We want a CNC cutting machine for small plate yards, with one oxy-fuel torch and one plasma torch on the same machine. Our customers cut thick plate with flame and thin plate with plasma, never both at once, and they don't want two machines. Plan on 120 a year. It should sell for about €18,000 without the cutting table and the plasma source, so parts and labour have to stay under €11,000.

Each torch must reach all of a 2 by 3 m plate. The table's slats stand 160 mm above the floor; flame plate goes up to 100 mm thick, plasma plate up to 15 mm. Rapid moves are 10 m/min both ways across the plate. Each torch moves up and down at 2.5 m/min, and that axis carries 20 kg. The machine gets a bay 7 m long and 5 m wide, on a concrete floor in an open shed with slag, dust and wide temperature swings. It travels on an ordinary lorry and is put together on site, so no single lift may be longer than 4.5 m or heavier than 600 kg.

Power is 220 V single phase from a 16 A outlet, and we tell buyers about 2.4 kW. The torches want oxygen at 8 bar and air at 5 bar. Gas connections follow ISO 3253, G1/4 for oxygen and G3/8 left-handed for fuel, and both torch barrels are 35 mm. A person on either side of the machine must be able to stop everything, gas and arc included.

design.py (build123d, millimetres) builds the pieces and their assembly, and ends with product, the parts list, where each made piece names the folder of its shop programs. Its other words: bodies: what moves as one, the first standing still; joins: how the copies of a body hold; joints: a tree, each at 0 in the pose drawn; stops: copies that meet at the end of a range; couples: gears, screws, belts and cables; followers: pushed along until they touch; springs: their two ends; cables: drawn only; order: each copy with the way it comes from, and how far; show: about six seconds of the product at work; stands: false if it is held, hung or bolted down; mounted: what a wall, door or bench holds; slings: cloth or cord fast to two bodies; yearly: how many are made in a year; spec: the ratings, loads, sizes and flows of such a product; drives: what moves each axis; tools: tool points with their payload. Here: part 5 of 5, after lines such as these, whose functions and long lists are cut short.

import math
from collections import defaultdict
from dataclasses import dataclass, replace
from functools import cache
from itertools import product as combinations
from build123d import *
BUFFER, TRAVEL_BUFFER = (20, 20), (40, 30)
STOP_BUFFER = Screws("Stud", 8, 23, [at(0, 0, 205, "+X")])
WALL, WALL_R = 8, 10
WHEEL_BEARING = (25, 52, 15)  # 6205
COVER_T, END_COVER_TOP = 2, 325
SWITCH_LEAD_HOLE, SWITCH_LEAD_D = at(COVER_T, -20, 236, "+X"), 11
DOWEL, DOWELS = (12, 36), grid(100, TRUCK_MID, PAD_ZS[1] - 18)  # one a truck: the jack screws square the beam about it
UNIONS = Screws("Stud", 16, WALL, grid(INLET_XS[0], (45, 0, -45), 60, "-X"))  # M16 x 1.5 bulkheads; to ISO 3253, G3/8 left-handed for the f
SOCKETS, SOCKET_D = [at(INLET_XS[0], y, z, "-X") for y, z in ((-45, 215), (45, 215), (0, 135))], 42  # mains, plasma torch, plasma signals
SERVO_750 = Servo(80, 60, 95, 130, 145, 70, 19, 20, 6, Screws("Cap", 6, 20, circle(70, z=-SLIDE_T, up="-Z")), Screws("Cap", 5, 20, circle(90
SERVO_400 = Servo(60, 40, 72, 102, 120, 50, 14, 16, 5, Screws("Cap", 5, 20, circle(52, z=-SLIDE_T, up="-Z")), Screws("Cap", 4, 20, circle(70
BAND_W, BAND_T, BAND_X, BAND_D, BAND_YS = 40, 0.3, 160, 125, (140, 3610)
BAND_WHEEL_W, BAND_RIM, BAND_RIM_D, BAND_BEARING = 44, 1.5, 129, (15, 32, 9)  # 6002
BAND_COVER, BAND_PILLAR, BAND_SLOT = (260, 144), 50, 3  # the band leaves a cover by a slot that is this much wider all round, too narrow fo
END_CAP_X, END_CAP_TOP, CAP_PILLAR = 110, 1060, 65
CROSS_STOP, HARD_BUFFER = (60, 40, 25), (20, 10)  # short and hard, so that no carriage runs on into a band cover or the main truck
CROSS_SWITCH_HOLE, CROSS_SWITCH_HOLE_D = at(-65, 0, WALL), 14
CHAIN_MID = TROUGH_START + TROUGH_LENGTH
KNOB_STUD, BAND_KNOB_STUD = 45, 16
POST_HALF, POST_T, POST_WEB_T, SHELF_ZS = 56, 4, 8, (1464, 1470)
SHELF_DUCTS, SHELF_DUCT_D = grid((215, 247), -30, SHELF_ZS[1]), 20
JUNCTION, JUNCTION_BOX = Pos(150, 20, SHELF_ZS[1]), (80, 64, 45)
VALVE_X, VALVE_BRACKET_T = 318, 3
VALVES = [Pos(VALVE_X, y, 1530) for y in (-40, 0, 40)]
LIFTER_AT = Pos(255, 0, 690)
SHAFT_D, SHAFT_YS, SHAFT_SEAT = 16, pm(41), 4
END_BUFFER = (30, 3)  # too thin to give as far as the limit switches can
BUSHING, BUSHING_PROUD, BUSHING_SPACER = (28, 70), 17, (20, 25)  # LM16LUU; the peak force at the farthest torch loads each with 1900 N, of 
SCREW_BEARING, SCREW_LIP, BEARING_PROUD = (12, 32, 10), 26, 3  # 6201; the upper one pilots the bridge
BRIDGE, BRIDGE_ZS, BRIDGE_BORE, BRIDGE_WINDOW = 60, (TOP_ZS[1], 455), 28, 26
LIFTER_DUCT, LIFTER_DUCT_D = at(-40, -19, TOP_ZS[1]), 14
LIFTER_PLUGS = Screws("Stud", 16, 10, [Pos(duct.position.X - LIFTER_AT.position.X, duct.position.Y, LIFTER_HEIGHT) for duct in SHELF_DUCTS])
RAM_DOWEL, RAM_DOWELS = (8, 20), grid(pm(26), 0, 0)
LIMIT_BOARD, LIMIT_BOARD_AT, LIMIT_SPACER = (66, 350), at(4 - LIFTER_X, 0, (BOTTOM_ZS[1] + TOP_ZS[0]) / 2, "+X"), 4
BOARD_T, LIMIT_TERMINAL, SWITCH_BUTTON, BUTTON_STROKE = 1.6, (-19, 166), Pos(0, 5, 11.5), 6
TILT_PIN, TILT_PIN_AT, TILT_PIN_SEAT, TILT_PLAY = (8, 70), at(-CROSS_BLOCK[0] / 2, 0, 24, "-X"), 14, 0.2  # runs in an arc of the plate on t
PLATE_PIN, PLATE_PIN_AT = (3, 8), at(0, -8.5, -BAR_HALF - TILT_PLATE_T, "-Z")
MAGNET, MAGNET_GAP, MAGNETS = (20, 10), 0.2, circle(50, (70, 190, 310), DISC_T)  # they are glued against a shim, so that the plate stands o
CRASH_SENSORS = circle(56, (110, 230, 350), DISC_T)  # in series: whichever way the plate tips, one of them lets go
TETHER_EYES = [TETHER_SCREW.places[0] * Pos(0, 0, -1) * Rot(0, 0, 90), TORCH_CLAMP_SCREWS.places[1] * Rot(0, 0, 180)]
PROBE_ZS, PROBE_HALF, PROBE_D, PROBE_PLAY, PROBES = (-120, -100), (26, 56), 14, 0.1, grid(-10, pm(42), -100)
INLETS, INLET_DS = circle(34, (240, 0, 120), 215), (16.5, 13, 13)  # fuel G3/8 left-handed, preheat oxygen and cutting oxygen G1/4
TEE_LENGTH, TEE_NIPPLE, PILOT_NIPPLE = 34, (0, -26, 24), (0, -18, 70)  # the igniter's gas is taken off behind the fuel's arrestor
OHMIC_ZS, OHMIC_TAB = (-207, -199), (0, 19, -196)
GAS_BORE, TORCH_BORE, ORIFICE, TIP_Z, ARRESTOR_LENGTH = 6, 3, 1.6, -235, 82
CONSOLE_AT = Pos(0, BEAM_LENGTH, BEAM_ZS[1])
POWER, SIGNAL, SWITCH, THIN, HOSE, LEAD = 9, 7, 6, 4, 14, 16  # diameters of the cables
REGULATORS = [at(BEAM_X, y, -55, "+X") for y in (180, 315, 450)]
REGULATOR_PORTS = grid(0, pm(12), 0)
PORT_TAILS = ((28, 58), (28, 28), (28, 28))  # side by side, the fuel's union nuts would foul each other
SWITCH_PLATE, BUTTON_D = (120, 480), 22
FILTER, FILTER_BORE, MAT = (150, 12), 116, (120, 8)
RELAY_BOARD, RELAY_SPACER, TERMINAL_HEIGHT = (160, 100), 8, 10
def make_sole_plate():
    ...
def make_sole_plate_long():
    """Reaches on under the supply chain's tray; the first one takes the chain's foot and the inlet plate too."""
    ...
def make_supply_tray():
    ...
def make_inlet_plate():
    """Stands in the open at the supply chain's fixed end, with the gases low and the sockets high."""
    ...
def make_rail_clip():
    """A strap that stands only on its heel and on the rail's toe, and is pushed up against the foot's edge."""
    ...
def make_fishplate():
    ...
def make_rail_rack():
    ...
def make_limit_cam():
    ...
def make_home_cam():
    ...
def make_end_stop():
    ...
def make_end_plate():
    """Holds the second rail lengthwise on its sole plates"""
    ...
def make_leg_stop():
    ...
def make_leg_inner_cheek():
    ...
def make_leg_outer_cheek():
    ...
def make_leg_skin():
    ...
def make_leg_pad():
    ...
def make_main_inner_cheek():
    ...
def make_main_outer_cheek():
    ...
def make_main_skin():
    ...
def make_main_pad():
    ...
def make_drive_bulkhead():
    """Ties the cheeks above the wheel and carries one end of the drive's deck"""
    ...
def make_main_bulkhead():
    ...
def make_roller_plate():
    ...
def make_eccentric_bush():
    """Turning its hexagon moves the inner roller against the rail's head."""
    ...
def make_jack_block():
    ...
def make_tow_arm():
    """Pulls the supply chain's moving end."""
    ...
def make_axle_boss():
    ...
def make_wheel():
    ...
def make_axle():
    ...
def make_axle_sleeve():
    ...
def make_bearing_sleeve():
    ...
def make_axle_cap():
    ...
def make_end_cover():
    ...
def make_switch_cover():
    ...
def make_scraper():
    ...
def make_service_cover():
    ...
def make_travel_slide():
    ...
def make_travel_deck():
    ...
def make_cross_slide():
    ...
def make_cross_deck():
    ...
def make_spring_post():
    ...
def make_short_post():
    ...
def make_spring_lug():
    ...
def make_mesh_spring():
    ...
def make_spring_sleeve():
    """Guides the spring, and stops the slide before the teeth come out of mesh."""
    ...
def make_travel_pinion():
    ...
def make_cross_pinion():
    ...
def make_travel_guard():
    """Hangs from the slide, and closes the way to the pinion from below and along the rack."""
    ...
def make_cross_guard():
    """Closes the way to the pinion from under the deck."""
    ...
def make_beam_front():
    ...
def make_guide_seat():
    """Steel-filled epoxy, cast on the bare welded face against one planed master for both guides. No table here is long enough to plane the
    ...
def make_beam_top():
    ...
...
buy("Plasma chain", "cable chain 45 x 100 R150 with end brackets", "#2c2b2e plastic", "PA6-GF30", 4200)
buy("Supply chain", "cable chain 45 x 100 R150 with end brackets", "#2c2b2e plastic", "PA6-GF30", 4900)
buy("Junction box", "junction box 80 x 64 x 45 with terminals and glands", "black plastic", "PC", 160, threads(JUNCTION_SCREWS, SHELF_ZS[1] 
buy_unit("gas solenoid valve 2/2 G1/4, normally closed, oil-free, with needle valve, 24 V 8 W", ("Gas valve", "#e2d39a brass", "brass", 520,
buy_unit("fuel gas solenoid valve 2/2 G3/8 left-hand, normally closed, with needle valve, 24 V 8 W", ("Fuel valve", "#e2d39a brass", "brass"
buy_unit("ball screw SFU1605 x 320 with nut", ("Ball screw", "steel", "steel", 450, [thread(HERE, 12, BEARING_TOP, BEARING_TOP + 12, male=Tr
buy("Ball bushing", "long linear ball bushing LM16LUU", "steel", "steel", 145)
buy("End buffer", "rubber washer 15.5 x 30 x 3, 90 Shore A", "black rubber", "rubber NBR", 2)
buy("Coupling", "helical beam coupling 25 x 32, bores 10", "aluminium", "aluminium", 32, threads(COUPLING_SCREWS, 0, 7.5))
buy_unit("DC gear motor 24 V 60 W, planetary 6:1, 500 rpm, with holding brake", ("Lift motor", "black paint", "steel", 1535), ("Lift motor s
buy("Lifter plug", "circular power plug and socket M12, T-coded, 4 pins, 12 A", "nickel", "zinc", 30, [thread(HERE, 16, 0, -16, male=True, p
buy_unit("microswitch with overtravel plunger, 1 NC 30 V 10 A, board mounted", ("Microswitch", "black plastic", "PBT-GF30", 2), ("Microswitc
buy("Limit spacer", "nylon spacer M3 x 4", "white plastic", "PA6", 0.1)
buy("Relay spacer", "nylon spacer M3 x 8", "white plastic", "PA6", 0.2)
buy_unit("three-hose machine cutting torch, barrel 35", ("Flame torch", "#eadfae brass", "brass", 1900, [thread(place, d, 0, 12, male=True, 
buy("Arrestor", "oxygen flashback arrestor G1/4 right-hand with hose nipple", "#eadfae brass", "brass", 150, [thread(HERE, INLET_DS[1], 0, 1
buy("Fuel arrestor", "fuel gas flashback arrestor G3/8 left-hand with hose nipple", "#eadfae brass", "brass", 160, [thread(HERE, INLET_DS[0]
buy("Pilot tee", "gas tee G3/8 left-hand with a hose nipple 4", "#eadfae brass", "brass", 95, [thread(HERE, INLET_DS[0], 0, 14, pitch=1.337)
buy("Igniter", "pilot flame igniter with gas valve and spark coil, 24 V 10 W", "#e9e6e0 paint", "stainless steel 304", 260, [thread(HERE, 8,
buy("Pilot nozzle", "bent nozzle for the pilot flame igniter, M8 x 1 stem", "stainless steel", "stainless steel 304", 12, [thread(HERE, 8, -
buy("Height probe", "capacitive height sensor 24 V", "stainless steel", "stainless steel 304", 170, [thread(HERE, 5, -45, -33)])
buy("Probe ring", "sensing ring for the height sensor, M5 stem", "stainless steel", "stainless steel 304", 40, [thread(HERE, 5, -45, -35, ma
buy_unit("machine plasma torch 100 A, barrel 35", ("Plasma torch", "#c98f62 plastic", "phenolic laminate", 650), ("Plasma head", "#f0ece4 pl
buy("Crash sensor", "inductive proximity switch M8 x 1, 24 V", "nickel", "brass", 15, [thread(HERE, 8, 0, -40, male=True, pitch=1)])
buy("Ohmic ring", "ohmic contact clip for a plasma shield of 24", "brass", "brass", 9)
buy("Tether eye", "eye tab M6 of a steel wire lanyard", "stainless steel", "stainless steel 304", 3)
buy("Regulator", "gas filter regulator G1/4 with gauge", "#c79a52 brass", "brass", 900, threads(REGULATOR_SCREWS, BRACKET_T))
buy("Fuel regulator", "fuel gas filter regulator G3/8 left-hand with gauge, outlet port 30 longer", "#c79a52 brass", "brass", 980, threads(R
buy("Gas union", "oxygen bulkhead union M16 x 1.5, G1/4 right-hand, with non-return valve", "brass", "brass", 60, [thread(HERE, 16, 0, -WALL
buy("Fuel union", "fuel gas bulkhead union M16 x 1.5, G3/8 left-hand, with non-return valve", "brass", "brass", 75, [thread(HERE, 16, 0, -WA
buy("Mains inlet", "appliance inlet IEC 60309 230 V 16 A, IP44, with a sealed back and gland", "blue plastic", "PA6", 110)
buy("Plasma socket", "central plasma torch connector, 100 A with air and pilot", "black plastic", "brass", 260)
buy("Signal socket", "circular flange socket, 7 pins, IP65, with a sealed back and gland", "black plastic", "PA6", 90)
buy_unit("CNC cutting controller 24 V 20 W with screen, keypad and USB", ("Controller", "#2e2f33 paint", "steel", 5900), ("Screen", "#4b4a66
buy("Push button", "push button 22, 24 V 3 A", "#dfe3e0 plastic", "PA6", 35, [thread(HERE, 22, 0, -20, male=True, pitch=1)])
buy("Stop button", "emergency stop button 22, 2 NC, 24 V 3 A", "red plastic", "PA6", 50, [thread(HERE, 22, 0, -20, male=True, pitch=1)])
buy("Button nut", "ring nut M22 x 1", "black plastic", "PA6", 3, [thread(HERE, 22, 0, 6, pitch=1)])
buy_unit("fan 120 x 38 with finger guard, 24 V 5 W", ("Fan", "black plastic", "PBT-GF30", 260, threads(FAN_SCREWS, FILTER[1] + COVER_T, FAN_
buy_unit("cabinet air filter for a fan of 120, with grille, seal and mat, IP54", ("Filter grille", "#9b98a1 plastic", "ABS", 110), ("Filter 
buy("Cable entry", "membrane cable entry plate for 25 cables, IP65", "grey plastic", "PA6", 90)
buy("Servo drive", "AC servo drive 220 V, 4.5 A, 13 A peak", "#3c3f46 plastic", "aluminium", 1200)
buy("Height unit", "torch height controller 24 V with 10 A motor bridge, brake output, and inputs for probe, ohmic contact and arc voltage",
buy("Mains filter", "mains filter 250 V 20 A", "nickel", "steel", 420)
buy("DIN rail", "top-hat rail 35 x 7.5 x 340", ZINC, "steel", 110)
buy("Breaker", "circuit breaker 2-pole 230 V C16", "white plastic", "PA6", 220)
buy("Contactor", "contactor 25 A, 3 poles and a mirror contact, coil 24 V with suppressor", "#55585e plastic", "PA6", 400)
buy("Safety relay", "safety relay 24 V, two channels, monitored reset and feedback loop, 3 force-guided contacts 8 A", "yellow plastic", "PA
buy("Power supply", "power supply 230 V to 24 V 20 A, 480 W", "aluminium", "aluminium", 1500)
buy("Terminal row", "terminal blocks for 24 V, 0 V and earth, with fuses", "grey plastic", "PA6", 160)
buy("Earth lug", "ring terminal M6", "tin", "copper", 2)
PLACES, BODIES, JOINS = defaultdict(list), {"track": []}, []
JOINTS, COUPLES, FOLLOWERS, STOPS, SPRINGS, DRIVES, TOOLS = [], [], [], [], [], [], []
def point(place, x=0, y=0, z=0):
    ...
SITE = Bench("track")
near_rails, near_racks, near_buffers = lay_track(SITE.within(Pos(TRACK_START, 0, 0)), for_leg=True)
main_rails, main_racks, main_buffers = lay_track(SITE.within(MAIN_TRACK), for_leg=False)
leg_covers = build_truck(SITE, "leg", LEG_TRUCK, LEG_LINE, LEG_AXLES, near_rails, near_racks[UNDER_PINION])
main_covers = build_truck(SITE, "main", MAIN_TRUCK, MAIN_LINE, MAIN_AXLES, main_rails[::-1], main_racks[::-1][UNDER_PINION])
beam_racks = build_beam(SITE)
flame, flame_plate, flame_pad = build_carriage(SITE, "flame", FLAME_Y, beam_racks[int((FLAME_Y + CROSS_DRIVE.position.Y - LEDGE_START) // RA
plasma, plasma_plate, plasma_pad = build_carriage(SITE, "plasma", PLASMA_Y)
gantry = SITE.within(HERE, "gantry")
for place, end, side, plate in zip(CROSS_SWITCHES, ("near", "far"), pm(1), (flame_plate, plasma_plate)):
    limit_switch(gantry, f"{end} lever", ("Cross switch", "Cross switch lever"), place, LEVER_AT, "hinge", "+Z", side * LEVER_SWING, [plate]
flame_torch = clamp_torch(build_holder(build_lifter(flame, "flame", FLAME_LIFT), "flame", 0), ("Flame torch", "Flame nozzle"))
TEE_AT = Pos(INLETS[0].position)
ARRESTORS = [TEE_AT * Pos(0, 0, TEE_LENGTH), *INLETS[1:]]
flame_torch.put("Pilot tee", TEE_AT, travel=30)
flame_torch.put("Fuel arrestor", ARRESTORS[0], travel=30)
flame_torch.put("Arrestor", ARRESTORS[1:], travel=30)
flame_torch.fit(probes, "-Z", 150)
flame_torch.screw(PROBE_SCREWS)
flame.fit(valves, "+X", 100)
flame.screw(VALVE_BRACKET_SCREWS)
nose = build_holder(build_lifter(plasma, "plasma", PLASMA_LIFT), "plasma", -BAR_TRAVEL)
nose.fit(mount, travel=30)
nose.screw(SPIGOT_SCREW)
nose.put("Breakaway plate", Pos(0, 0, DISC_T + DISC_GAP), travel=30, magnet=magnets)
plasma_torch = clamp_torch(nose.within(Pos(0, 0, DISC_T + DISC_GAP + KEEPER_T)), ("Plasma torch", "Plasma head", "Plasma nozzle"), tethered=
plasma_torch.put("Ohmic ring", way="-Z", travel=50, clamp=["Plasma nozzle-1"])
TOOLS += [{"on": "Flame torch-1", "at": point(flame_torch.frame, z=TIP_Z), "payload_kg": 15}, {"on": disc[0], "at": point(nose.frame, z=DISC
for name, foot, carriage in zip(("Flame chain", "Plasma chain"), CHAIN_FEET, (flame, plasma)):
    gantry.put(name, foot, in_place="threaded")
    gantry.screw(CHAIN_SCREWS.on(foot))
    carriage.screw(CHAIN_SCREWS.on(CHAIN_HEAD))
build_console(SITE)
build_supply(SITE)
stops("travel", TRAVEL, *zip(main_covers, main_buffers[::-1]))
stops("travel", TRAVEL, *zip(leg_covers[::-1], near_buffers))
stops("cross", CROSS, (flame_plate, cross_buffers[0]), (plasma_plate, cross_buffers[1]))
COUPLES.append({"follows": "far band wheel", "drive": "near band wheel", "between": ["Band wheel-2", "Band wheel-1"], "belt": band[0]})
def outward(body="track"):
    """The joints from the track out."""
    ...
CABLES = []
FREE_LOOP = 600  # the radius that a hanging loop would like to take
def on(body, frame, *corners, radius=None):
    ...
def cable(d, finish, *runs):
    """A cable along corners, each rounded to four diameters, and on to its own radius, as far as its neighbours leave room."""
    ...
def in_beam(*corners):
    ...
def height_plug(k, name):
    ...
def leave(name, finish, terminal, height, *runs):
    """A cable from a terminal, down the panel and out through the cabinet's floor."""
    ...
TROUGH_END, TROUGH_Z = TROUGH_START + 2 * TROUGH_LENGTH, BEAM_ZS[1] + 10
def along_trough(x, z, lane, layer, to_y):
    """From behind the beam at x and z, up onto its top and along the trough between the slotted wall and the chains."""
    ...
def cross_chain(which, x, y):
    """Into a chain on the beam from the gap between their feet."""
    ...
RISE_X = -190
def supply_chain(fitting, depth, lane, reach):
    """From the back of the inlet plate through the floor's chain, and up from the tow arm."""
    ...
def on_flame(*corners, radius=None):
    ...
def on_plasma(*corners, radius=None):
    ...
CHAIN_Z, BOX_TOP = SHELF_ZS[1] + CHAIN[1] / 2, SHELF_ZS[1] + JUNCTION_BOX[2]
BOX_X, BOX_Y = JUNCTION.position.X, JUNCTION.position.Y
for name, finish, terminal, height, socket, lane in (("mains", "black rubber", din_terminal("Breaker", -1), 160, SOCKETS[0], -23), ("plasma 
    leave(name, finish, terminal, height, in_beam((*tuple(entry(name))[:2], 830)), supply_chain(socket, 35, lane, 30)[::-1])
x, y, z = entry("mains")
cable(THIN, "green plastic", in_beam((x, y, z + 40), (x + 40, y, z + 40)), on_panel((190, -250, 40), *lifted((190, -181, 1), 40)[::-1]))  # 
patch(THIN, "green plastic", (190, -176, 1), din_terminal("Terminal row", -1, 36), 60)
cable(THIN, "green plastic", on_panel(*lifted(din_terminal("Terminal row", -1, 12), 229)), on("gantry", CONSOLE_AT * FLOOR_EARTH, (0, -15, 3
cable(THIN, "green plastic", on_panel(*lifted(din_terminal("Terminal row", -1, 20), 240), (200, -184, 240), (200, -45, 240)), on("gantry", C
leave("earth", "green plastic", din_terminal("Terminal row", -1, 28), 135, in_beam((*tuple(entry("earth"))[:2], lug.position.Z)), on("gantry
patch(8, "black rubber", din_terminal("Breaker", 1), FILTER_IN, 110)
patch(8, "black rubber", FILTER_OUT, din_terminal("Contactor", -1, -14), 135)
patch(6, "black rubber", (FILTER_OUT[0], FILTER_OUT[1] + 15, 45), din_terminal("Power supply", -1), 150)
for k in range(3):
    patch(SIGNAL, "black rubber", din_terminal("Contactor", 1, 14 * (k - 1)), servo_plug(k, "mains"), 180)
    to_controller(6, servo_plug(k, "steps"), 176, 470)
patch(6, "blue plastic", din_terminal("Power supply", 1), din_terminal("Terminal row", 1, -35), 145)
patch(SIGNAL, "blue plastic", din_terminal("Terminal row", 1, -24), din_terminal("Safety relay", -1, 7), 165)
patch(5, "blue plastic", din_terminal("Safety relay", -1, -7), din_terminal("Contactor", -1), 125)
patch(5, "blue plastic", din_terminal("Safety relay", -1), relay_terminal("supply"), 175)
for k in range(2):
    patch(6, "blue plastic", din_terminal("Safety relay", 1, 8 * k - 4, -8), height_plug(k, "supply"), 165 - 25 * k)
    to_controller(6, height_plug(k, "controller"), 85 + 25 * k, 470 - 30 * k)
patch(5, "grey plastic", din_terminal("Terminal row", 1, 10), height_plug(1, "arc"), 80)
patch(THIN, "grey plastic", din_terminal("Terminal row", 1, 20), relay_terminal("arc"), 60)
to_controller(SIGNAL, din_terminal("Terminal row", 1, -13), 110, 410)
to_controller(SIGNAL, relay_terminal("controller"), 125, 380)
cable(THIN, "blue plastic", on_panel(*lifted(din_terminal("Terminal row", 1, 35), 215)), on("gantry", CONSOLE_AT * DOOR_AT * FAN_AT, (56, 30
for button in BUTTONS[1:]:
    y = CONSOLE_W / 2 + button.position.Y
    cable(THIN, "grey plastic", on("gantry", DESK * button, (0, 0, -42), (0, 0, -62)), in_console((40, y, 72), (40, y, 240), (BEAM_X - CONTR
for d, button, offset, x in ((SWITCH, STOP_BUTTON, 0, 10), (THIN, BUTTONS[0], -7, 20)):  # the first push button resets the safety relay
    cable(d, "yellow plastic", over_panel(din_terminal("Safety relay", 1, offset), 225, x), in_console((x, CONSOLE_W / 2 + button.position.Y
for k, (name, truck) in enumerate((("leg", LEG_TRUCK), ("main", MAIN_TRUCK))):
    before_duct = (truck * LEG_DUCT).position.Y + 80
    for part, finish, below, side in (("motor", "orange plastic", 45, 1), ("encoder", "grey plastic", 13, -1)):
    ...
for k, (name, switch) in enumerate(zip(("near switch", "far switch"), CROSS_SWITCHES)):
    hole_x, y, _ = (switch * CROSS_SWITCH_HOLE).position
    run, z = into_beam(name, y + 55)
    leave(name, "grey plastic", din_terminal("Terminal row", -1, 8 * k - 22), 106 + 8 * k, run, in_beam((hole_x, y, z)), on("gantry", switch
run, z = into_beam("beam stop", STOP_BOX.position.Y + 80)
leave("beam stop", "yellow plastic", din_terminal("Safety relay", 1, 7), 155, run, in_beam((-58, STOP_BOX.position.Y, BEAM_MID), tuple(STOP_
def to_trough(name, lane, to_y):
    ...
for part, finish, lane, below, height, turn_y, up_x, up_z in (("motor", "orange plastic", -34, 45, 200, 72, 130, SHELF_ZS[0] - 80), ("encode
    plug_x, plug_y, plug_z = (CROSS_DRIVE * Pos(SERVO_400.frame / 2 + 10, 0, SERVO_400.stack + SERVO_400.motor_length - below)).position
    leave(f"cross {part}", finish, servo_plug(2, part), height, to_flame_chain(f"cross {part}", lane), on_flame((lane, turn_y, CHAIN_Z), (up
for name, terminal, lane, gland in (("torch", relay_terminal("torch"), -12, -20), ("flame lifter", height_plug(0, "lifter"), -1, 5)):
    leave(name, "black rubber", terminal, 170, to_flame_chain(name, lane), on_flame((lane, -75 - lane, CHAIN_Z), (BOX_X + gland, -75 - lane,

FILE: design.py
leave("plasma lifter", "black rubber", height_plug(1, "lifter"), 185, to_trough("plasma lifter", -76, CHAIN_MID + 38), cross_chain(1, 55, CHAIN_MID + 38),
      on_plasma((55, -240, CHAIN_Z), (BOX_X - 25, -240, CHAIN_Z - 14), (BOX_X - 25, BOX_Y - JUNCTION_BOX[1] / 2, CHAIN_Z - 14)))


def flame_loop(k, y):
    """The free loop from under the valves to above the flame torch; k counts the lines across it."""
    return on_flame((334 + 10 * k, y, 1300 + 8 * k), (570 + 12 * k, 150 + 10 * k, 1225 + 8 * k), (612 + 12 * k, 200 + 10 * k, 1050), radius=FREE_LOOP) + on("flame holder", flame.frame, (520 + 8 * k, 85 + 10 * k, 925 - 15 * k), radius=FREE_LOOP)


for k, (finish, union, regulator, valve, arrestor) in enumerate(zip(("#c43a62 rubber", "#7a68b4 rubber", "#5a6cb4 rubber"), UNIONS.places, REGULATORS, VALVES, ARRESTORS)):
    (port_x, y, low), (high_x, _, high) = ((CONSOLE_AT * regulator * port * Pos(0, 0, -tail)).position for port, tail in zip(REGULATOR_PORTS, PORT_TAILS[k]))
    lane, valve_y, back = 52 - 16 * k, valve.position.Y, -240 - 16 * k
    cable(HOSE, finish, supply_chain(union, 28, 5 + 16 * k, 130), in_beam((RISE_X, y, 830), (RISE_X, y, low), (port_x, y, low)))
    cable(HOSE, finish, in_beam((high_x, y, high), (back, y, high)), along_trough(back, high, -88 - 15 * k, TROUGH_Z + 12, CHAIN_MID + 12 - 16 * k), cross_chain(0, lane, CHAIN_MID + 12 - 16 * k),
          on_flame((lane, 16 * k - 125, CHAIN_Z), (225, valve_y, 1640), (265, valve_y, 1765 - 14 * k), (VALVE_X + 16, valve_y, 1750 - 14 * k), (VALVE_X + 16, valve_y, 1630)))
    x, y, z = arrestor.position
    cable(HOSE, finish, on_flame((VALVE_X + 16, valve_y, 1405)), flame_loop(k, valve_y), on("flame holder", flame_torch.frame, (x - 10, y, 430 - 18 * k), (x, y, z + ARRESTOR_LENGTH)))
    cable(5, "black rubber", on_flame((BOX_X + 25, BOX_Y + 20 * (k - 1), BOX_TOP), (BOX_X + 25, valve_y + 20, 1590), (VALVE_X + 96, valve_y + 20, 1590), (VALVE_X + 96, valve_y, 1530), (VALVE_X + 72, valve_y, 1530)))
branch, (x, y, z) = (TEE_AT * Pos(TEE_NIPPLE)).position, (PROBES[0] * Pos(PILOT_NIPPLE)).position
cable(8, "#c43a62 rubber", on("flame holder", flame_torch.frame, tuple(branch), (branch.X, y - 12, branch.Z), (x, y - 12, z + 90), (x, y, z + 35), (x, y, z)))
for k, (probe, top) in enumerate(zip(PROBES, (85, 75))):
    x, y, z = probe.position
    cable(5, "black rubber", on_flame((BOX_X + 20 * k, BOX_Y + JUNCTION_BOX[1] / 2, CHAIN_Z - 10), (BOX_X + 20 * k, 92 - 8 * k, CHAIN_Z - 10), (364 + 10 * k, 92 - 8 * k, CHAIN_Z - 10)), flame_loop(3 + k, 70),
          on("flame holder", flame_torch.frame, (x - 22, 1.4 * y, 370 - 8 * k), (x - 22, 1.4 * y, z + top + 80), (x, y, z + top + 30), (x, y, z + top)))

PLASMA_LOOP = [(400, 60, 1390), (600, 180, 1340), (625, 205, 1050)]
cable(LEAD, "#85868c rubber", supply_chain(SOCKETS[1], 35, -40, 70), in_beam((-148, 3585, 840), (-148, 3565, TROUGH_Z + 45), (-62, 3470, TROUGH_Z + 4), (-62, CHAIN_MID + 55, TROUGH_Z + 4)), cross_chain(1, 38, CHAIN_MID + 55),
      on_plasma((38, -262, CHAIN_Z), (160, -262, CHAIN_Z + 20), (215, -60, BOX_TOP + 25), (335, 20, CHAIN_Z)), on_plasma(*PLASMA_LOOP, radius=FREE_LOOP), on("plasma holder", plasma_torch.frame, (0, 0, 375), (0, 0, 245), radius=FREE_LOOP))


def beside_lead(k):
    """The k-th sensing lead from the plasma carriage's junction box round the loop."""
    x, y = BOX_X + 25 - 12 * k, 75 + 6 * k
    return on_plasma((x, BOX_Y + JUNCTION_BOX[1] / 2, CHAIN_Z - 10), (x, y, CHAIN_Z - 10), (335, y, CHAIN_Z - 10)) + on_plasma(*((u, v + 18 + 6 * k, w) for u, v, w in PLASMA_LOOP), radius=FREE_LOOP)


for k, (sensor, beside) in enumerate(zip(CRASH_SENSORS, ((-10, 45), (-36, 20), (40, 20)))):
    x, y, _ = sensor.position
    cable(THIN, "black rubber", beside_lead(k), on("plasma holder", nose.frame, (32 + 5 * k, 370, 50), (22 + 5 * k, 240, 45), (22 + 5 * k, 66 + 5 * k, 45), (beside[0], 66 + 5 * k, -35), (*beside, -35), (x, y, -35), (x, y, -20)))
x, y, z = OHMIC_TAB
cable(3, "black rubber", beside_lead(3), on("plasma holder", plasma_torch.frame, (0, 62, 370), (x, 32, 200), (x, 32, -60), (x, y + 3, -120), (x, y, z + 20), OHMIC_TAB))
cable(2, "stainless steel", on("plasma holder", nose.frame * TETHER_EYES[0], (0, -20, 0.5), (0, -45, 0.5), (0, -45, -50)), on("plasma holder", plasma_torch.frame * TETHER_EYES[1], (0, -55, 0.5), (0, -20, 0.5)))  # catches the torch when it is knocked off

# From each junction box to its lifter, and inside it to the limit board, the motor and the brake
for carriage in (flame, plasma):
    for k, (d, plug) in enumerate(zip((SIGNAL, 5), LIFTER_PLUGS.places)):
        (x, y, z), side = (LIFTER_AT * plug).position, BOX_Y + 16 * k - 6
        cable(d, "black rubber", on(carriage.body, carriage.frame, (BOX_X + JUNCTION_BOX[0] / 2, side, CHAIN_Z), (x, side, CHAIN_Z), (x, y, CHAIN_Z), (x, y, z + 36)))
    (x, y, z), (duct_x, duct_y, _), inside, top = LIFTER_PLUGS.places[0].position, LIFTER_DUCT.position, carriage.frame * LIFTER_AT, BRIDGE_ZS[1] + 160
    pad_x, _, pad_z = (LIMIT_BOARD_AT * Pos(*LIMIT_TERMINAL, BOARD_T)).position
    cable(THIN, "red plastic", on(carriage.body, inside * Pos(LIFTER_PLUGS.places[1].position.X, 0, 0), (0, y, z - 16), (0, y, z - 36), (0, 0, z - 36), (0, 0, top)))
    for side, start in ((-2, [(x, y, z - 16), (x, y, z - 38)]), (2, [(-16, 0, top), (-16, 0, z - 31)])):
        cable(3.5, "red plastic", on(carriage.body, inside, *start, (duct_x, duct_y + side, z - 60), (duct_x, duct_y + side, pad_z), (pad_x, duct_y + side, pad_z)))


if __name__ == "__main__":
    assembly = Compound(children=[
        *[place * make_sole_plate() for place in PLACES["Sole plate"]],  # Sole plate
        *[place * make_rail(0) for place in PLACES["Rear stop rail"]],  # Rear stop rail
        *[place * make_rail() for place in PLACES["Rail"]],  # Rail
        *[place * make_rail(1) for place in PLACES["Front stop rail"]],  # Front stop rail
        *[place * make_fishplate() for place in PLACES["Fishplate"]],  # Fishplate
        *[place * make_nut(12, 10.8) for place in PLACES["Nut M12"]],  # Nut M12
        *[place * make_rail_clip() for place in PLACES["Rail clip"]],  # Rail clip
        *[place * make_rail_rack() for place in PLACES["Rail rack"]],  # Rail rack
        *[place * make_end_plate() for place in PLACES["End plate"]],  # End plate
        *[place * make_limit_cam() for place in PLACES["Limit cam"]],  # Limit cam
        *[place * make_leg_stop() for place in PLACES["Leg stop"]],  # Leg stop
        *[place * make_buffer(TRAVEL_BUFFER, STOP_BUFFER.d, STOP_BUFFER.length) for place in PLACES["Travel buffer"]],  # Travel buffer
        *[place * make_sole_plate_long() for place in PLACES["Sole plate long"]],  # Sole plate long
        *[place * make_end_stop() for place in PLACES["End stop"]],  # End stop
        *[place * make_home_cam() for place in PLACES["Home cam"]],  # Home cam
        *[place * make_leg_inner_cheek() for place in PLACES["Leg inner cheek"]],  # Leg inner cheek
        *[place * make_axle_boss() for place in PLACES["Axle boss"]],  # Axle boss
        *[place * make_drive_bulkhead() for place in PLACES["Drive bulkhead"]],  # Drive bulkhead
        *[place * make_leg_skin() for place in PLACES["Leg skin"]],  # Leg skin
        *[place * make_leg_outer_cheek() for place in PLACES["Leg outer cheek"]],  # Leg outer cheek
        *[place * make_leg_pad() for place in PLACES["Leg pad"]],  # Leg pad
        *[place * make_pin(DOWEL[0], 0, DOWEL[1]) for place in PLACES["Dowel"]],  # Dowel
        *[place * make_wheel() for place in PLACES["Wheel"]],  # Wheel
        *[place * make_outer_ring(*WHEEL_BEARING) for place in PLACES["Wheel bearing outer"]],  # Wheel bearing outer
        *[place * make_inner_ring(*WHEEL_BEARING) for place in PLACES["Wheel bearing inner"]],  # Wheel bearing inner
        *[place * make_bearing_sleeve() for place in PLACES["Bearing sleeve"]],  # Bearing sleeve
        *[place * make_axle_sleeve() for place in PLACES["Axle sleeve"]],  # Axle sleeve
        *[place * make_axle() for place in PLACES["Axle"]],  # Axle
        *[place * make_axle_cap() for place in PLACES["Axle cap"]],  # Axle cap
        *[place * make_travel_deck() for place in PLACES["Travel deck"]],  # Travel deck
        *[place * make_spring_lug() for place in PLACES["Spring lug"]],  # Spring lug
        *[place * make_drive_rail() for place in PLACES["Drive rail"]],  # Drive rail
        *[place * make_drive_block() for place in PLACES["Drive block"]],  # Drive block
        *[place * make_travel_slide() for place in PLACES["Travel slide"]],  # Travel slide
        *[place * make_short_post() for place in PLACES["Short post"]],  # Short post
        *[place * make_spring_sleeve() for place in PLACES["Spring sleeve"]],  # Spring sleeve
        *[place * make_mesh_spring() for place in PLACES["Mesh spring"]],  # Mesh spring
        *[place * make_nut(8, 9.2) for place in PLACES["Lock nut M8"]],  # Lock nut M8
        *[place * make_reducer_case(SERVO_750) for place in PLACES["Travel reducer"]],  # Travel reducer
        *[place * make_reducer_output(SERVO_750) for place in PLACES["Travel reducer output"]],  # Travel reducer output
        *[place * make_reducer_input(SERVO_750) for place in PLACES["Travel reducer input"]],  # Travel reducer input
        *[place * make_key(SERVO_750) for place in PLACES["Travel key"]],  # Travel key
        *[place * make_travel_pinion() for place in PLACES["Travel pinion"]],  # Travel pinion
        *[place * make_ring(6.6, 25, 2) for place in PLACES["Pinion washer"]],  # Pinion washer
        *[place * make_servo_case(SERVO_750) for place in PLACES["Travel motor"]],  # Travel motor
        *[place * make_servo_rotor(SERVO_750) for place in PLACES["Travel rotor"]],  # Travel rotor
        *[place * make_travel_guard() for place in PLACES["Travel guard"]],  # Travel guard
        *[place * make_mesh_plug() for place in PLACES["Mesh plug"]],  # Mesh plug
        *[place * make_service_cover() for place in PLACES["Service cover"]],  # Service cover
        *[place * make_end_cover() for place in PLACES["End cover"]],  # End cover
        *[place * make_scraper() for place in PLACES["Scraper"]],  # Scraper
        *[place * make_switch_cover() for place in PLACES["Switch cover"]],  # Switch cover
        *[place * make_travel_switch() for place in PLACES["Travel switch"]],  # Travel switch
        *[place * make_travel_switch_plunger() for place in PLACES["Travel switch plunger"]],  # Travel switch plunger
        *[place * make_nut(4, 3.2) for place in PLACES["Nut M4"]],  # Nut M4
        *[place * make_grommet(SWITCH_LEAD_D, COVER_T) for place in PLACES["Cover grommet"]],  # Cover grommet
        *[place * make_main_inner_cheek() for place in PLACES["Main inner cheek"]],  # Main inner cheek
        *[place * make_main_bulkhead() for place in PLACES["Main bulkhead"]],  # Main bulkhead
        *[place * make_roller_plate() for place in PLACES["Roller plate"]],  # Roller plate
        *[place * make_main_skin() for place in PLACES["Main skin"]],  # Main skin
        *[place * make_main_outer_cheek() for place in PLACES["Main outer cheek"]],  # Main outer cheek
        *[place * make_main_pad() for place in PLACES["Main pad"]],  # Main pad
        *[place * make_jack_block() for place in PLACES["Jack block"]],  # Jack block
        *[place * make_eye_bolt() for place in PLACES["Eye bolt"]],  # Eye bolt
        *[place * make_eccentric_bush() for place in PLACES["Eccentric bush"]],  # Eccentric bush
        *[place * make_roller_stud() for place in PLACES["Roller stud"]],  # Roller stud
        *[place * make_roller() for place in PLACES["Roller"]],  # Roller
        *[place * make_nut(12, 6) for place in PLACES["Roller nut"]],  # Roller nut
        *[place * make_tow_arm() for place in PLACES["Tow arm"]],  # Tow arm
        *[place * make_beam_front() for place in PLACES["Beam front"]],  # Beam front
        *[place * make_rack_ledge() for place in PLACES["Rack ledge"]],  # Rack ledge
        *[place * make_beam_bottom() for place in PLACES["Beam bottom"]],  # Beam bottom
        *[place * make_diaphragm() for place in PLACES["Diaphragm"]],  # Diaphragm
        *[place * make_beam_near_end() for place in PLACES["Beam near end"]],  # Beam near end
        *[place * make_beam_far_end() for place in PLACES["Beam far end"]],  # Beam far end
        *[place * make_beam_top() for place in PLACES["Beam top"]],  # Beam top
        *[place * make_beam_back() for place in PLACES["Beam back"]],  # Beam back
        *[place * make_beam_foot() for place in PLACES["Beam foot"]],  # Beam foot
        *[place * make_nut(10, 5) for place in PLACES["Thin nut M10"]],  # Thin nut M10
        *[place * make_duct_bush() for place in PLACES["Duct bush"]],  # Duct bush
        *[place * make_edge_trim() for place in PLACES["Edge trim"]],  # Edge trim
        *[place * make_plug() for place in PLACES["Blanking plug"]],  # Blanking plug
        *[place * make_grommet(CROSS_SWITCH_HOLE_D, WALL) for place in PLACES["Beam grommet"]],  # Beam grommet
        *[place * make_beam_rack() for place in PLACES["Beam rack"]],  # Beam rack
        *[place * make_guide_seat() for place in PLACES["Guide seat"]],  # Guide seat
        *[place * make_guide_rail() for place in PLACES["Guide rail"]],  # Guide rail
        *[place * make_band_pin() for place in PLACES["Band pin"]],  # Band pin
        *[place * make_band_wheel() for place in PLACES["Band wheel"]],  # Band wheel
        *[place * make_outer_ring(*BAND_BEARING) for place in PLACES["Band bearing outer"]],  # Band bearing outer
        *[place * make_inner_ring(*BAND_BEARING) for place in PLACES["Band bearing inner"]],  # Band bearing inner
        *[place * make_band_spacer() for place in PLACES["Band spacer"]],  # Band spacer
        *[place * make_band_bracket() for place in PLACES["Band bracket"]],  # Band bracket
        *[place * make_tension_block() for place in PLACES["Tension block"]],  # Tension block
        *[place * make_guide_block() for place in PLACES["Guide block"]],  # Guide block
        *[place * make_flame_carriage() for place in PLACES["Flame carriage"]],  # Flame carriage
        *[place * make_band_pad() for place in PLACES["Band pad"]],  # Band pad
        *[place * make_band_clamp() for place in PLACES["Band clamp"]],  # Band clamp
        *[place * make_knob_stem() for place in PLACES["Knob stem"]],  # Knob stem
        *[place * make_star_knob(BAND_KNOB_STUD) for place in PLACES["Band knob"]],  # Band knob
        *[place * make_cross_deck() for place in PLACES["Cross deck"]],  # Cross deck
        *[place * make_mini_rail() for place in PLACES["Mini rail"]],  # Mini rail
        *[place * make_mini_block() for place in PLACES["Mini block"]],  # Mini block
        *[place * make_spring_post() for place in PLACES["Spring post"]],  # Spring post
        *[place * make_buffer(BUFFER, 6, 10) for place in PLACES["Buffer"]],  # Buffer
        *[place * make_cross_slide() for place in PLACES["Cross slide"]],  # Cross slide
        *[place * make_reducer_case(SERVO_400) for place in PLACES["Cross reducer"]],  # Cross reducer
        *[place * make_reducer_output(SERVO_400) for place in PLACES["Cross reducer output"]],  # Cross reducer output
        *[place * make_reducer_input(SERVO_400) for place in PLACES["Cross reducer input"]],  # Cross reducer input
        *[place * make_key(SERVO_400) for place in PLACES["Cross key"]],  # Cross key
        *[place * make_cross_pinion() for place in PLACES["Cross pinion"]],  # Cross pinion
        *[place * make_servo_case(SERVO_400) for place in PLACES["Cross motor"]],  # Cross motor
        *[place * make_servo_rotor(SERVO_400) for place in PLACES["Cross rotor"]],  # Cross rotor
        *[place * make_cross_guard() for place in PLACES["Cross guard"]],  # Cross guard
        *[place * make_motor_hood() for place in PLACES["Motor hood"]],  # Motor hood
        *[place * make_post_web() for place in PLACES["Post web"]],  # Post web
        *[place * make_post_cheek() for place in PLACES["Post cheek"]],  # Post cheek
        *[place * make_post_shelf() for place in PLACES["Post shelf"]],  # Post shelf
        *[place * make_grommet(SHELF_DUCT_D, SHELF_ZS[1] - SHELF_ZS[0]) for place in PLACES["Shelf grommet"]],  # Shelf grommet
        *[place * make_junction_box() for place in PLACES["Junction box"]],  # Junction box
        *[place * make_plasma_carriage() for place in PLACES["Plasma carriage"]],  # Plasma carriage
        *[place * make_arched_cheek() for place in PLACES["Arched cheek"]],  # Arched cheek
        *[place * make_nip_guard() for place in PLACES["Nip guard"]],  # Nip guard
        *[place * make_steel_band() for place in PLACES["Steel band"]],  # Steel band
        *[place * make_pillar(BAND_PILLAR) for place in PLACES["Band pillar"]],  # Band pillar
        *[place * make_band_cover() for place in PLACES["Band cover"]],  # Band cover
        *[place * make_cross_stop() for place in PLACES["Cross stop"]],  # Cross stop
        *[place * make_buffer(HARD_BUFFER, 6, 10) for place in PLACES["Cross buffer"]],  # Cross buffer
        *[place * make_cross_switch() for place in PLACES["Cross switch"]],  # Cross switch
        *[place * make_cross_switch_lever() for place in PLACES["Cross switch lever"]],  # Cross switch lever
        *[place * make_stop_box() for place in PLACES["Stop box"]],  # Stop box
        *[place * make_stop_knob() for place in PLACES["Stop box knob"]],  # Stop box knob
        *[place * make_hand_cover() for place in PLACES["Hand cover"]],  # Hand cover
        *[place * make_earth_lug() for place in PLACES["Earth lug"]],  # Earth lug
        *[place * make_pillar(CAP_PILLAR) for place in PLACES["Cap pillar"]],  # Cap pillar
        *[place * make_end_cap() for place in PLACES["End cap"]],  # End cap
        *[place * make_chain_trough() for place in PLACES["Chain trough"]],  # Chain trough
        *[place * make_lifter_bottom() for place in PLACES["Lifter bottom"]],  # Lifter bottom
        *[place * make_ram_wiper() for place in PLACES["Ram wiper"]],  # Ram wiper
        *[place * make_lifter_shaft() for place in PLACES["Lifter shaft"]],  # Lifter shaft
        *[place * make_ring(SHAFT_D - 0.5, *END_BUFFER) for place in PLACES["End buffer"]],  # End buffer
        *[place * make_slider() for place in PLACES["Slider"]],  # Slider
        *[place * make_ring(SHAFT_D + 0.04, *BUSHING) for place in PLACES["Ball bushing"]],  # Ball bushing
        *[place * make_bushing_spacer() for place in PLACES["Bushing spacer"]],  # Bushing spacer
        *[place * make_ram() for place in PLACES["Ram"]],  # Ram
        *[place * make_pin(RAM_DOWEL[0], 0, RAM_DOWEL[1]) for place in PLACES["Ram dowel"]],  # Ram dowel
        *[place * make_ball_nut() for place in PLACES["Ball nut"]],  # Ball nut
        *[place * make_ball_screw() for place in PLACES["Ball screw"]],  # Ball screw
        *[place * make_lifter_top() for place in PLACES["Lifter top"]],  # Lifter top
        *[place * make_outer_ring(*SCREW_BEARING) for place in PLACES["Screw bearing outer"]],  # Screw bearing outer
        *[place * make_inner_ring(*SCREW_BEARING) for place in PLACES["Screw bearing inner"]],  # Screw bearing inner
        *[place * make_nut(12, 6) for place in PLACES["Bearing nut"]],  # Bearing nut
        *[place * make_coupling() for place in PLACES["Coupling"]],  # Coupling
        *[place * make_motor_bridge() for place in PLACES["Motor bridge"]],  # Motor bridge
        *[place * make_lift_motor() for place in PLACES["Lift motor"]],  # Lift motor
        *[place * make_lift_motor_shaft() for place in PLACES["Lift motor shaft"]],  # Lift motor shaft
        *[place * make_lifter_lid() for place in PLACES["Lifter lid"]],  # Lifter lid
        *[place * make_lifter_back() for place in PLACES["Lifter back"]],  # Lifter back
        *[place * make_limit_board() for place in PLACES["Limit board"]],  # Limit board
        *[place * make_microswitch() for place in PLACES["Microswitch"]],  # Microswitch
        *[place * make_microswitch_button() for place in PLACES["Microswitch button"]],  # Microswitch button
        *[place * make_ring(3.2, 6, LIMIT_SPACER) for place in PLACES["Limit spacer"]],  # Limit spacer
        *[place * make_lifter_plug() for place in PLACES["Lifter plug"]],  # Lifter plug
        *[place * make_lifter_cover() for place in PLACES["Lifter cover"]],  # Lifter cover
        *[place * make_motor_cover() for place in PLACES["Motor cover"]],  # Motor cover
        *[place * make_holder_neck() for place in PLACES["Holder neck"]],  # Holder neck
        *[place * make_cross_block() for place in PLACES["Cross block"]],  # Cross block
        *[place * make_pin(TILT_PIN[0], 0, TILT_PIN[1]) for place in PLACES["Tilt pin"]],  # Tilt pin
        *[place * make_holder_bar() for place in PLACES["Holder bar"]],  # Holder bar
        *[place * make_pin(PLATE_PIN[0], 0, PLATE_PIN[1]) for place in PLACES["Plate pin"]],  # Plate pin
        *[place * make_tilt_plate() for place in PLACES["Tilt plate"]],  # Tilt plate
        *[place * make_star_knob(KNOB_STUD) for place in PLACES["Star knob"]],  # Star knob
        *[place * make_torch_clamp() for place in PLACES["Torch clamp"]],  # Torch clamp
        *[place * make_flame_torch() for place in PLACES["Flame torch"]],  # Flame torch
        *[place * make_flame_nozzle() for place in PLACES["Flame nozzle"]],  # Flame nozzle
        *[place * make_pilot_tee() for place in PLACES["Pilot tee"]],  # Pilot tee
        *[place * make_arrestor(INLET_DS[0]) for place in PLACES["Fuel arrestor"]],  # Fuel arrestor
        *[place * make_arrestor(INLET_DS[1]) for place in PLACES["Arrestor"]],  # Arrestor
        *[place * make_probe_bracket() for place in PLACES["Probe bracket"]],  # Probe bracket
        *[place * make_igniter() for place in PLACES["Igniter"]],  # Igniter
        *[place * make_pilot_nozzle() for place in PLACES["Pilot nozzle"]],  # Pilot nozzle
        *[place * make_height_probe() for place in PLACES["Height probe"]],  # Height probe
        *[place * make_probe_ring() for place in PLACES["Probe ring"]],  # Probe ring
        *[place * make_valve_bracket() for place in PLACES["Valve bracket"]],  # Valve bracket
        *[place * make_gas_valve(INLET_DS[0]) for place in PLACES["Fuel valve"]],  # Fuel valve
        *[place * make_valve_coil() for place in PLACES["Fuel valve coil"]],  # Fuel valve coil
        *[place * make_gas_valve(INLET_DS[1]) for place in PLACES["Gas valve"]],  # Gas valve
        *[place * make_valve_coil() for place in PLACES["Valve coil"]],  # Valve coil
        *[place * make_magnet_disc() for place in PLACES["Magnet disc"]],  # Magnet disc
        *[place * make_pin(MAGNET[0], 0, MAGNET[1]) for place in PLACES["Magnet"]],  # Magnet
        *[place * make_ball() for place in PLACES["Ball"]],  # Ball
        *[place * make_pin(8, -40, 0) for place in PLACES["Crash sensor"]],  # Crash sensor
        *[place * make_nut(8, 4) for place in PLACES["Sensor nut"]],  # Sensor nut
        *[place * make_earth_lug() for place in PLACES["Tether eye"]],  # Tether eye
        *[place * make_breakaway_plate() for place in PLACES["Breakaway plate"]],  # Breakaway plate
        *[place * make_plasma_torch() for place in PLACES["Plasma torch"]],  # Plasma torch
        *[place * make_plasma_head() for place in PLACES["Plasma head"]],  # Plasma head
        *[place * make_plasma_nozzle() for place in PLACES["Plasma nozzle"]],  # Plasma nozzle
        *[place * make_ohmic_ring() for place in PLACES["Ohmic ring"]],  # Ohmic ring
        *[place * make_cable_chain(0) for place in PLACES["Flame chain"]],  # Flame chain
        *[place * make_cable_chain(1) for place in PLACES["Plasma chain"]],  # Plasma chain
        *[place * make_bracket_flange() for place in PLACES["Bracket flange"]],  # Bracket flange
        *[place * make_gas_panel() for place in PLACES["Gas panel"]],  # Gas panel
        *[place * make_bracket_cheek() for place in PLACES["Bracket cheek"]],  # Bracket cheek
        *[place * make_bracket_end() for place in PLACES["Bracket end"]],  # Bracket end
        *[place * make_bracket_top() for place in PLACES["Bracket top"]],  # Bracket top
        *[place * make_regulator(0) for place in PLACES["Fuel regulator"]],  # Fuel regulator
        *[place * make_regulator(1) for place in PLACES["Regulator"]],  # Regulator
        *[place * make_bracket_belly() for place in PLACES["Bracket belly"]],  # Bracket belly
        *[place * make_clinch_nut() for place in PLACES["Clinch nut"]],  # Clinch nut
        *[place * make_console_floor() for place in PLACES["Console floor"]],  # Console floor
        *[place * make_console_side() for place in PLACES["Console side"]],  # Console side
        *[place * make_console_rib() for place in PLACES["Console rib"]],  # Console rib
        *[place * make_console_front() for place in PLACES["Console front"]],  # Console front
        *[place * make_console_back() for place in PLACES["Console back"]],  # Console back
        *[place * make_desk_bottom() for place in PLACES["Desk bottom"]],  # Desk bottom
        *[place * make_desk_top() for place in PLACES["Desk top"]],  # Desk top
        *[place * make_nut(6, 5.2) for place in PLACES["Nut M6"]],  # Nut M6
        *[place * make_cable_entry() for place in PLACES["Cable entry"]],  # Cable entry
        *[place * make_mounting_panel() for place in PLACES["Mounting panel"]],  # Mounting panel
        *[place * make_servo_drive() for place in PLACES["Servo drive"]],  # Servo drive
        *[place * make_height_unit() for place in PLACES["Height unit"]],  # Height unit
        *[place * make_mains_filter() for place in PLACES["Mains filter"]],  # Mains filter
        *[place * make_ring(3.2, 6, RELAY_SPACER) for place in PLACES["Relay spacer"]],  # Relay spacer
        *[place * make_relay_board() for place in PLACES["Relay board"]],  # Relay board
        *[place * make_din_rail() for place in PLACES["DIN rail"]],  # DIN rail
        *[place * make_din_unit("Breaker") for place in PLACES["Breaker"]],  # Breaker
        *[place * make_din_unit("Contactor") for place in PLACES["Contactor"]],  # Contactor

        *[place * make_din_unit("Safety relay") for place in PLACES["Safety relay"]],  # Safety relay
        *[place * make_din_unit("Power supply") for place in PLACES["Power supply"]],  # Power supply
        *[place * make_din_unit("Terminal row") for place in PLACES["Terminal row"]],  # Terminal row
        *[place * make_controller() for place in PLACES["Controller"]],  # Controller
        *[place * make_screen() for place in PLACES["Screen"]],  # Screen
        *[place * make_keypad() for place in PLACES["Keypad"]],  # Keypad
        *[place * make_switch_plate() for place in PLACES["Switch plate"]],  # Switch plate
        *[place * make_stop_button() for place in PLACES["Stop button"]],  # Stop button
        *[place * make_push_button() for place in PLACES["Push button"]],  # Push button
        *[place * make_nut(BUTTON_D, 6, 26) for place in PLACES["Button nut"]],  # Button nut
        *[place * make_console_door() for place in PLACES["Console door"]],  # Console door
        *[place * make_fan() for place in PLACES["Fan"]],  # Fan
        *[place * make_fan_guard() for place in PLACES["Fan guard"]],  # Fan guard
        *[place * make_filter_grille() for place in PLACES["Filter grille"]],  # Filter grille
        *[place * make_pin(MAT[0], 0, MAT[1]) for place in PLACES["Filter mat"]],  # Filter mat
        *[place * make_console_roof() for place in PLACES["Console roof"]],  # Console roof
        *[place * make_supply_tray() for place in PLACES["Supply tray"]],  # Supply tray
        *[place * make_inlet_plate() for place in PLACES["Inlet plate"]],  # Inlet plate
        *[place * make_gas_union(INLET_DS[0]) for place in PLACES["Fuel union"]],  # Fuel union
        *[place * make_gas_union(INLET_DS[1]) for place in PLACES["Gas union"]],  # Gas union
        *[place * make_socket() for place in PLACES["Mains inlet"]],  # Mains inlet
        *[place * make_socket() for place in PLACES["Plasma socket"]],  # Plasma socket
        *[place * make_socket() for place in PLACES["Signal socket"]],  # Signal socket
        *[place * make_cable_chain(2) for place in PLACES["Supply chain"]],  # Supply chain
        *[place * make_screw("Cap", 12, 45) for place in PLACES["Cap screw M12x45"]],  # Cap screw M12x45
        *[place * make_screw("Cap", 12, 40) for place in PLACES["Cap screw M12x40"]],  # Cap screw M12x40
        *[place * make_screw("Cap", 6, 55) for place in PLACES["Cap screw M6x55"]],  # Cap screw M6x55
        *[place * make_screw("Cap", 10, 50) for place in PLACES["Cap screw M10x50"]],  # Cap screw M10x50
        *[place * make_screw("Countersunk", 6, 70) for place in PLACES["Countersunk screw M6x70"]],  # Countersunk screw M6x70
        *[place * make_screw("Cap", 12, 120) for place in PLACES["Cap screw M12x120"]],  # Cap screw M12x120
        *[place * make_screw("Countersunk", 6, 20) for place in PLACES["Countersunk screw M6x20"]],  # Countersunk screw M6x20
        *[place * make_screw("Countersunk", 10, 30) for place in PLACES["Countersunk screw M10x30"]],  # Countersunk screw M10x30
        *[place * make_screw("Cap", 5, 20) for place in PLACES["Cap screw M5x20"]],  # Cap screw M5x20
        *[place * make_screw("Cap", 6, 20) for place in PLACES["Cap screw M6x20"]],  # Cap screw M6x20
        *[place * make_screw("Cap", 5, 16) for place in PLACES["Cap screw M5x16"]],  # Cap screw M5x16
        *[place * make_screw("Hexagon", 8, 80) for place in PLACES["Hexagon screw M8x80"]],  # Hexagon screw M8x80
        *[place * make_screw("Cap", 6, 16) for place in PLACES["Cap screw M6x16"]],  # Cap screw M6x16
        *[place * make_screw("Button", 4, 8) for place in PLACES["Button screw M4x8"]],  # Button screw M4x8
        *[place * make_screw("Cap", 6, 25) for place in PLACES["Cap screw M6x25"]],  # Cap screw M6x25
        *[place * make_screw("Button", 5, 10) for place in PLACES["Button screw M5x10"]],  # Button screw M5x10
        *[place * make_screw("Button", 5, 8) for place in PLACES["Button screw M5x8"]],  # Button screw M5x8
        *[place * make_screw("Cap", 4, 35) for place in PLACES["Cap screw M4x35"]],  # Cap screw M4x35
        *[place * make_screw("Cap", 8, 16) for place in PLACES["Cap screw M8x16"]],  # Cap screw M8x16
        *[place * make_screw("Hexagon", 10, 45) for place in PLACES["Hexagon screw M10x45"]],  # Hexagon screw M10x45
        *[place * make_screw("Cap", 16, 40) for place in PLACES["Cap screw M16x40"]],  # Cap screw M16x40
        *[place * make_screw("Cap", 6, 30) for place in PLACES["Cap screw M6x30"]],  # Cap screw M6x30
        *[place * make_screw("Countersunk", 6, 16) for place in PLACES["Countersunk screw M6x16"]],  # Countersunk screw M6x16
        *[place * make_screw("Cap", 5, 25) for place in PLACES["Cap screw M5x25"]],  # Cap screw M5x25
        *[place * make_screw("Set", 6, 25) for place in PLACES["Set screw M6x25"]],  # Set screw M6x25
        *[place * make_screw("Cap", 4, 18) for place in PLACES["Cap screw M4x18"]],  # Cap screw M4x18
        *[place * make_screw("Cap", 4, 20) for place in PLACES["Cap screw M4x20"]],  # Cap screw M4x20
        *[place * make_screw("Cap", 3, 14) for place in PLACES["Cap screw M3x14"]],  # Cap screw M3x14
        *[place * make_screw("Cap", 4, 12) for place in PLACES["Cap screw M4x12"]],  # Cap screw M4x12
        *[place * make_screw("Cap", 8, 20) for place in PLACES["Cap screw M8x20"]],  # Cap screw M8x20
        *[place * make_screw("Button", 6, 10) for place in PLACES["Button screw M6x10"]],  # Button screw M6x10
        *[place * make_screw("Cap", 6, 70) for place in PLACES["Cap screw M6x70"]],  # Cap screw M6x70
        *[place * make_screw("Cap", 4, 10) for place in PLACES["Cap screw M4x10"]],  # Cap screw M4x10
        *[place * make_screw("Cap", 6, 10) for place in PLACES["Cap screw M6x10"]],  # Cap screw M6x10
        *[place * make_screw("Countersunk", 6, 25) for place in PLACES["Countersunk screw M6x25"]],  # Countersunk screw M6x25
        *[place * make_screw("Cap", 6, 80) for place in PLACES["Cap screw M6x80"]],  # Cap screw M6x80
        *[place * make_screw("Cap", 6, 35) for place in PLACES["Cap screw M6x35"]],  # Cap screw M6x35
        *[place * make_screw("Cap", 5, 80) for place in PLACES["Cap screw M5x80"]],  # Cap screw M5x80
        *[place * make_screw("Set", 4, 8) for place in PLACES["Set screw M4x8"]],  # Set screw M4x8
        *[place * make_screw("Cap", 3, 12) for place in PLACES["Cap screw M3x12"]],  # Cap screw M3x12
        *[place * make_screw("Cap", 8, 25) for place in PLACES["Cap screw M8x25"]],  # Cap screw M8x25
        *[place * make_screw("Set", 8, 12) for place in PLACES["Set screw M8x12"]],  # Set screw M8x12
        *[place * make_screw("Cap", 6, 45) for place in PLACES["Cap screw M6x45"]],  # Cap screw M6x45
        *[place * make_screw("Set", 6, 8) for place in PLACES["Set screw M6x8"]],  # Set screw M6x8
        *[place * make_screw("Button", 6, 8) for place in PLACES["Button screw M6x8"]],  # Button screw M6x8
        *[place * make_screw("Button", 6, 12) for place in PLACES["Button screw M6x12"]],  # Button screw M6x12
        *[place * make_screw("Cap", 12, 25) for place in PLACES["Cap screw M12x25"]],  # Cap screw M12x25
        *[place * make_screw("Button", 4, 12) for place in PLACES["Button screw M4x12"]],  # Button screw M4x12
        *[place * make_screw("Cap", 4, 8) for place in PLACES["Cap screw M4x8"]],  # Cap screw M4x8
        *[place * make_screw("Button", 4, 6) for place in PLACES["Button screw M4x6"]],  # Button screw M4x6
        *[place * make_screw("Cap", 5, 10) for place in PLACES["Cap screw M5x10"]],  # Cap screw M5x10
        *[place * make_screw("Button", 4, 20) for place in PLACES["Button screw M4x20"]],  # Button screw M4x20
    ])

BAND_TURNS = math.degrees(2 / BAND_D)  # of the band wheels, for each mm of the carriages


def go(seconds, steady=False, **values):
    move = {name.replace("_", " "): value for name, value in values.items()}
    if "cross" in move:
        move["near band wheel"] = move["cross"] * BAND_TURNS
    return {"move": move, "seconds": seconds, "steady": steady}


product = {
    "name": "CNC gantry plasma and flame cutter",
    "yearly": 120,
    "pieces": PIECES,
    "bodies": BODIES,
    "joins": JOINS,
    "joints": outward(),
    "stops": STOPS,
    "couples": COUPLES,
    "followers": FOLLOWERS,
    "springs": SPRINGS,
    "slings": [["Flame chain-1", "gantry", "flame carriage"], ["Plasma chain-1", "gantry", "plasma carriage"], ["Supply chain-1", "track", "gantry"]],
    "drives": DRIVES,
    "tools": TOOLS,
    # Supply: 220 V single phase, 16 A, at the inlet plate -> supply chain -> breaker C16 -> filter -> contactor -> three servo drives (4.5 A, 13 A peak each), and filter -> power supply.
    # Earth: mains cable -> lug on the panel -> terminal row -> a core of every mains and motor cable, and a wire each to the case, the door and the beam.
    # 24 V, 20 A, from the power supply over the fused terminal row: controller 1 A, safety relay, contactor and fan 0.5 A, relay board with its loads 2 A,
    # and two height units, 3 A each and limited to 6 A at peak force, with 0.5 A for each brake: 16.5 A at most.
    # Stop: each mushroom has two contacts, in series with the other's, on the safety relay's two channels. Its first contact feeds the contactor's coil and the relay board, and each of the other two a height unit,
    # so either button cuts all five drives, closes the lifters' brakes, and ends gases, igniter and arc. It closes again only on the reset button, and only if the contactor's mirror contact shows that it dropped.
    # Each servo motor has a 4 x 1.5 power cable and a shielded encoder cable from its own drive; the controller gives the drives step, direction and enable.
    # The same three control cables bring the drives' ready contacts back, in series, to the controller's stop input. A fault in one drive so halts the others, and the gantry cannot skew;
    # a dropped contactor ends the program too, so that the reset button starts neither gas nor arc.
    # Each lift motor and its brake hang on a height unit, by way of the chain, the junction box and the lifter's plugs (12 A); the limit board (8 A) lies in series with the motor.
    # The height probe, the ohmic ring and the three crash sensors go back to their height units by the same cables. The plasma's height unit finds the plate by the ohmic ring,
    # and then follows the arc voltage. The plasma source, a separate machine, gives it that (divided 50:1), arc-on and the work lead through the signal socket, and takes the arc's start there.
    # Four limit switches go to the terminal row and on to the controller's inputs, five push buttons straight to them. Each travel drive is homed on its own truck's switch,
    # which squares the gantry; only the rear end presses both.
    # The relay board switches the three gas valves, the igniter and the arc's start.
    # Gases: unions -> supply chain -> regulators -> trough -> chain -> valves -> arrestors on the torch. Plasma: socket -> supply chain -> trough -> chain -> torch. Neither enters the beam or the cabinet.
    # The lines are tied to the trough's slotted wall, to the combs in the chains' end brackets and, through the hand holes, at the diaphragms; the ties are not drawn
    "cables": CABLES,
    "order": SITE.steps,
    "show": [
        go(1.2, travel=900, cross=-250),
        go(0.6, flame_lift=-130),
        go(0.8, True, cross=250),
        go(0.8, True, travel=1500),
        go(0.8, True, cross=-250),
        go(0.6, flame_lift=0, plasma_lift=-60),
        go(1.0, True, travel=2100, cross=200),
        go(0.4, plasma_lift=60),
        go(1.3, travel=0, cross=0, plasma_lift=0),
    ],
    "stands": False,
    "mounted": [name for name in BODIES["track"] if name.startswith("Sole plate")],  # each is levelled and held by two M16 floor anchors, which are not drawn
    "spec": {
        "grams": 1350000,
        "volts": 220,
        "watts": 2400,
        "flows": [
            {"of": "oxygen", "bar": 8, "in": point(flame_torch.frame * INLETS[2], z=ARRESTOR_LENGTH - 3), "out": point(flame_torch.frame, z=TIP_Z + 2), "bore": 1.5},
            {"of": "air", "bar": 5, "in": point(plasma_torch.frame, z=240), "out": point(plasma_torch.frame, z=TIP_Z + 2), "bore": 1.5},
        ],
    },
}
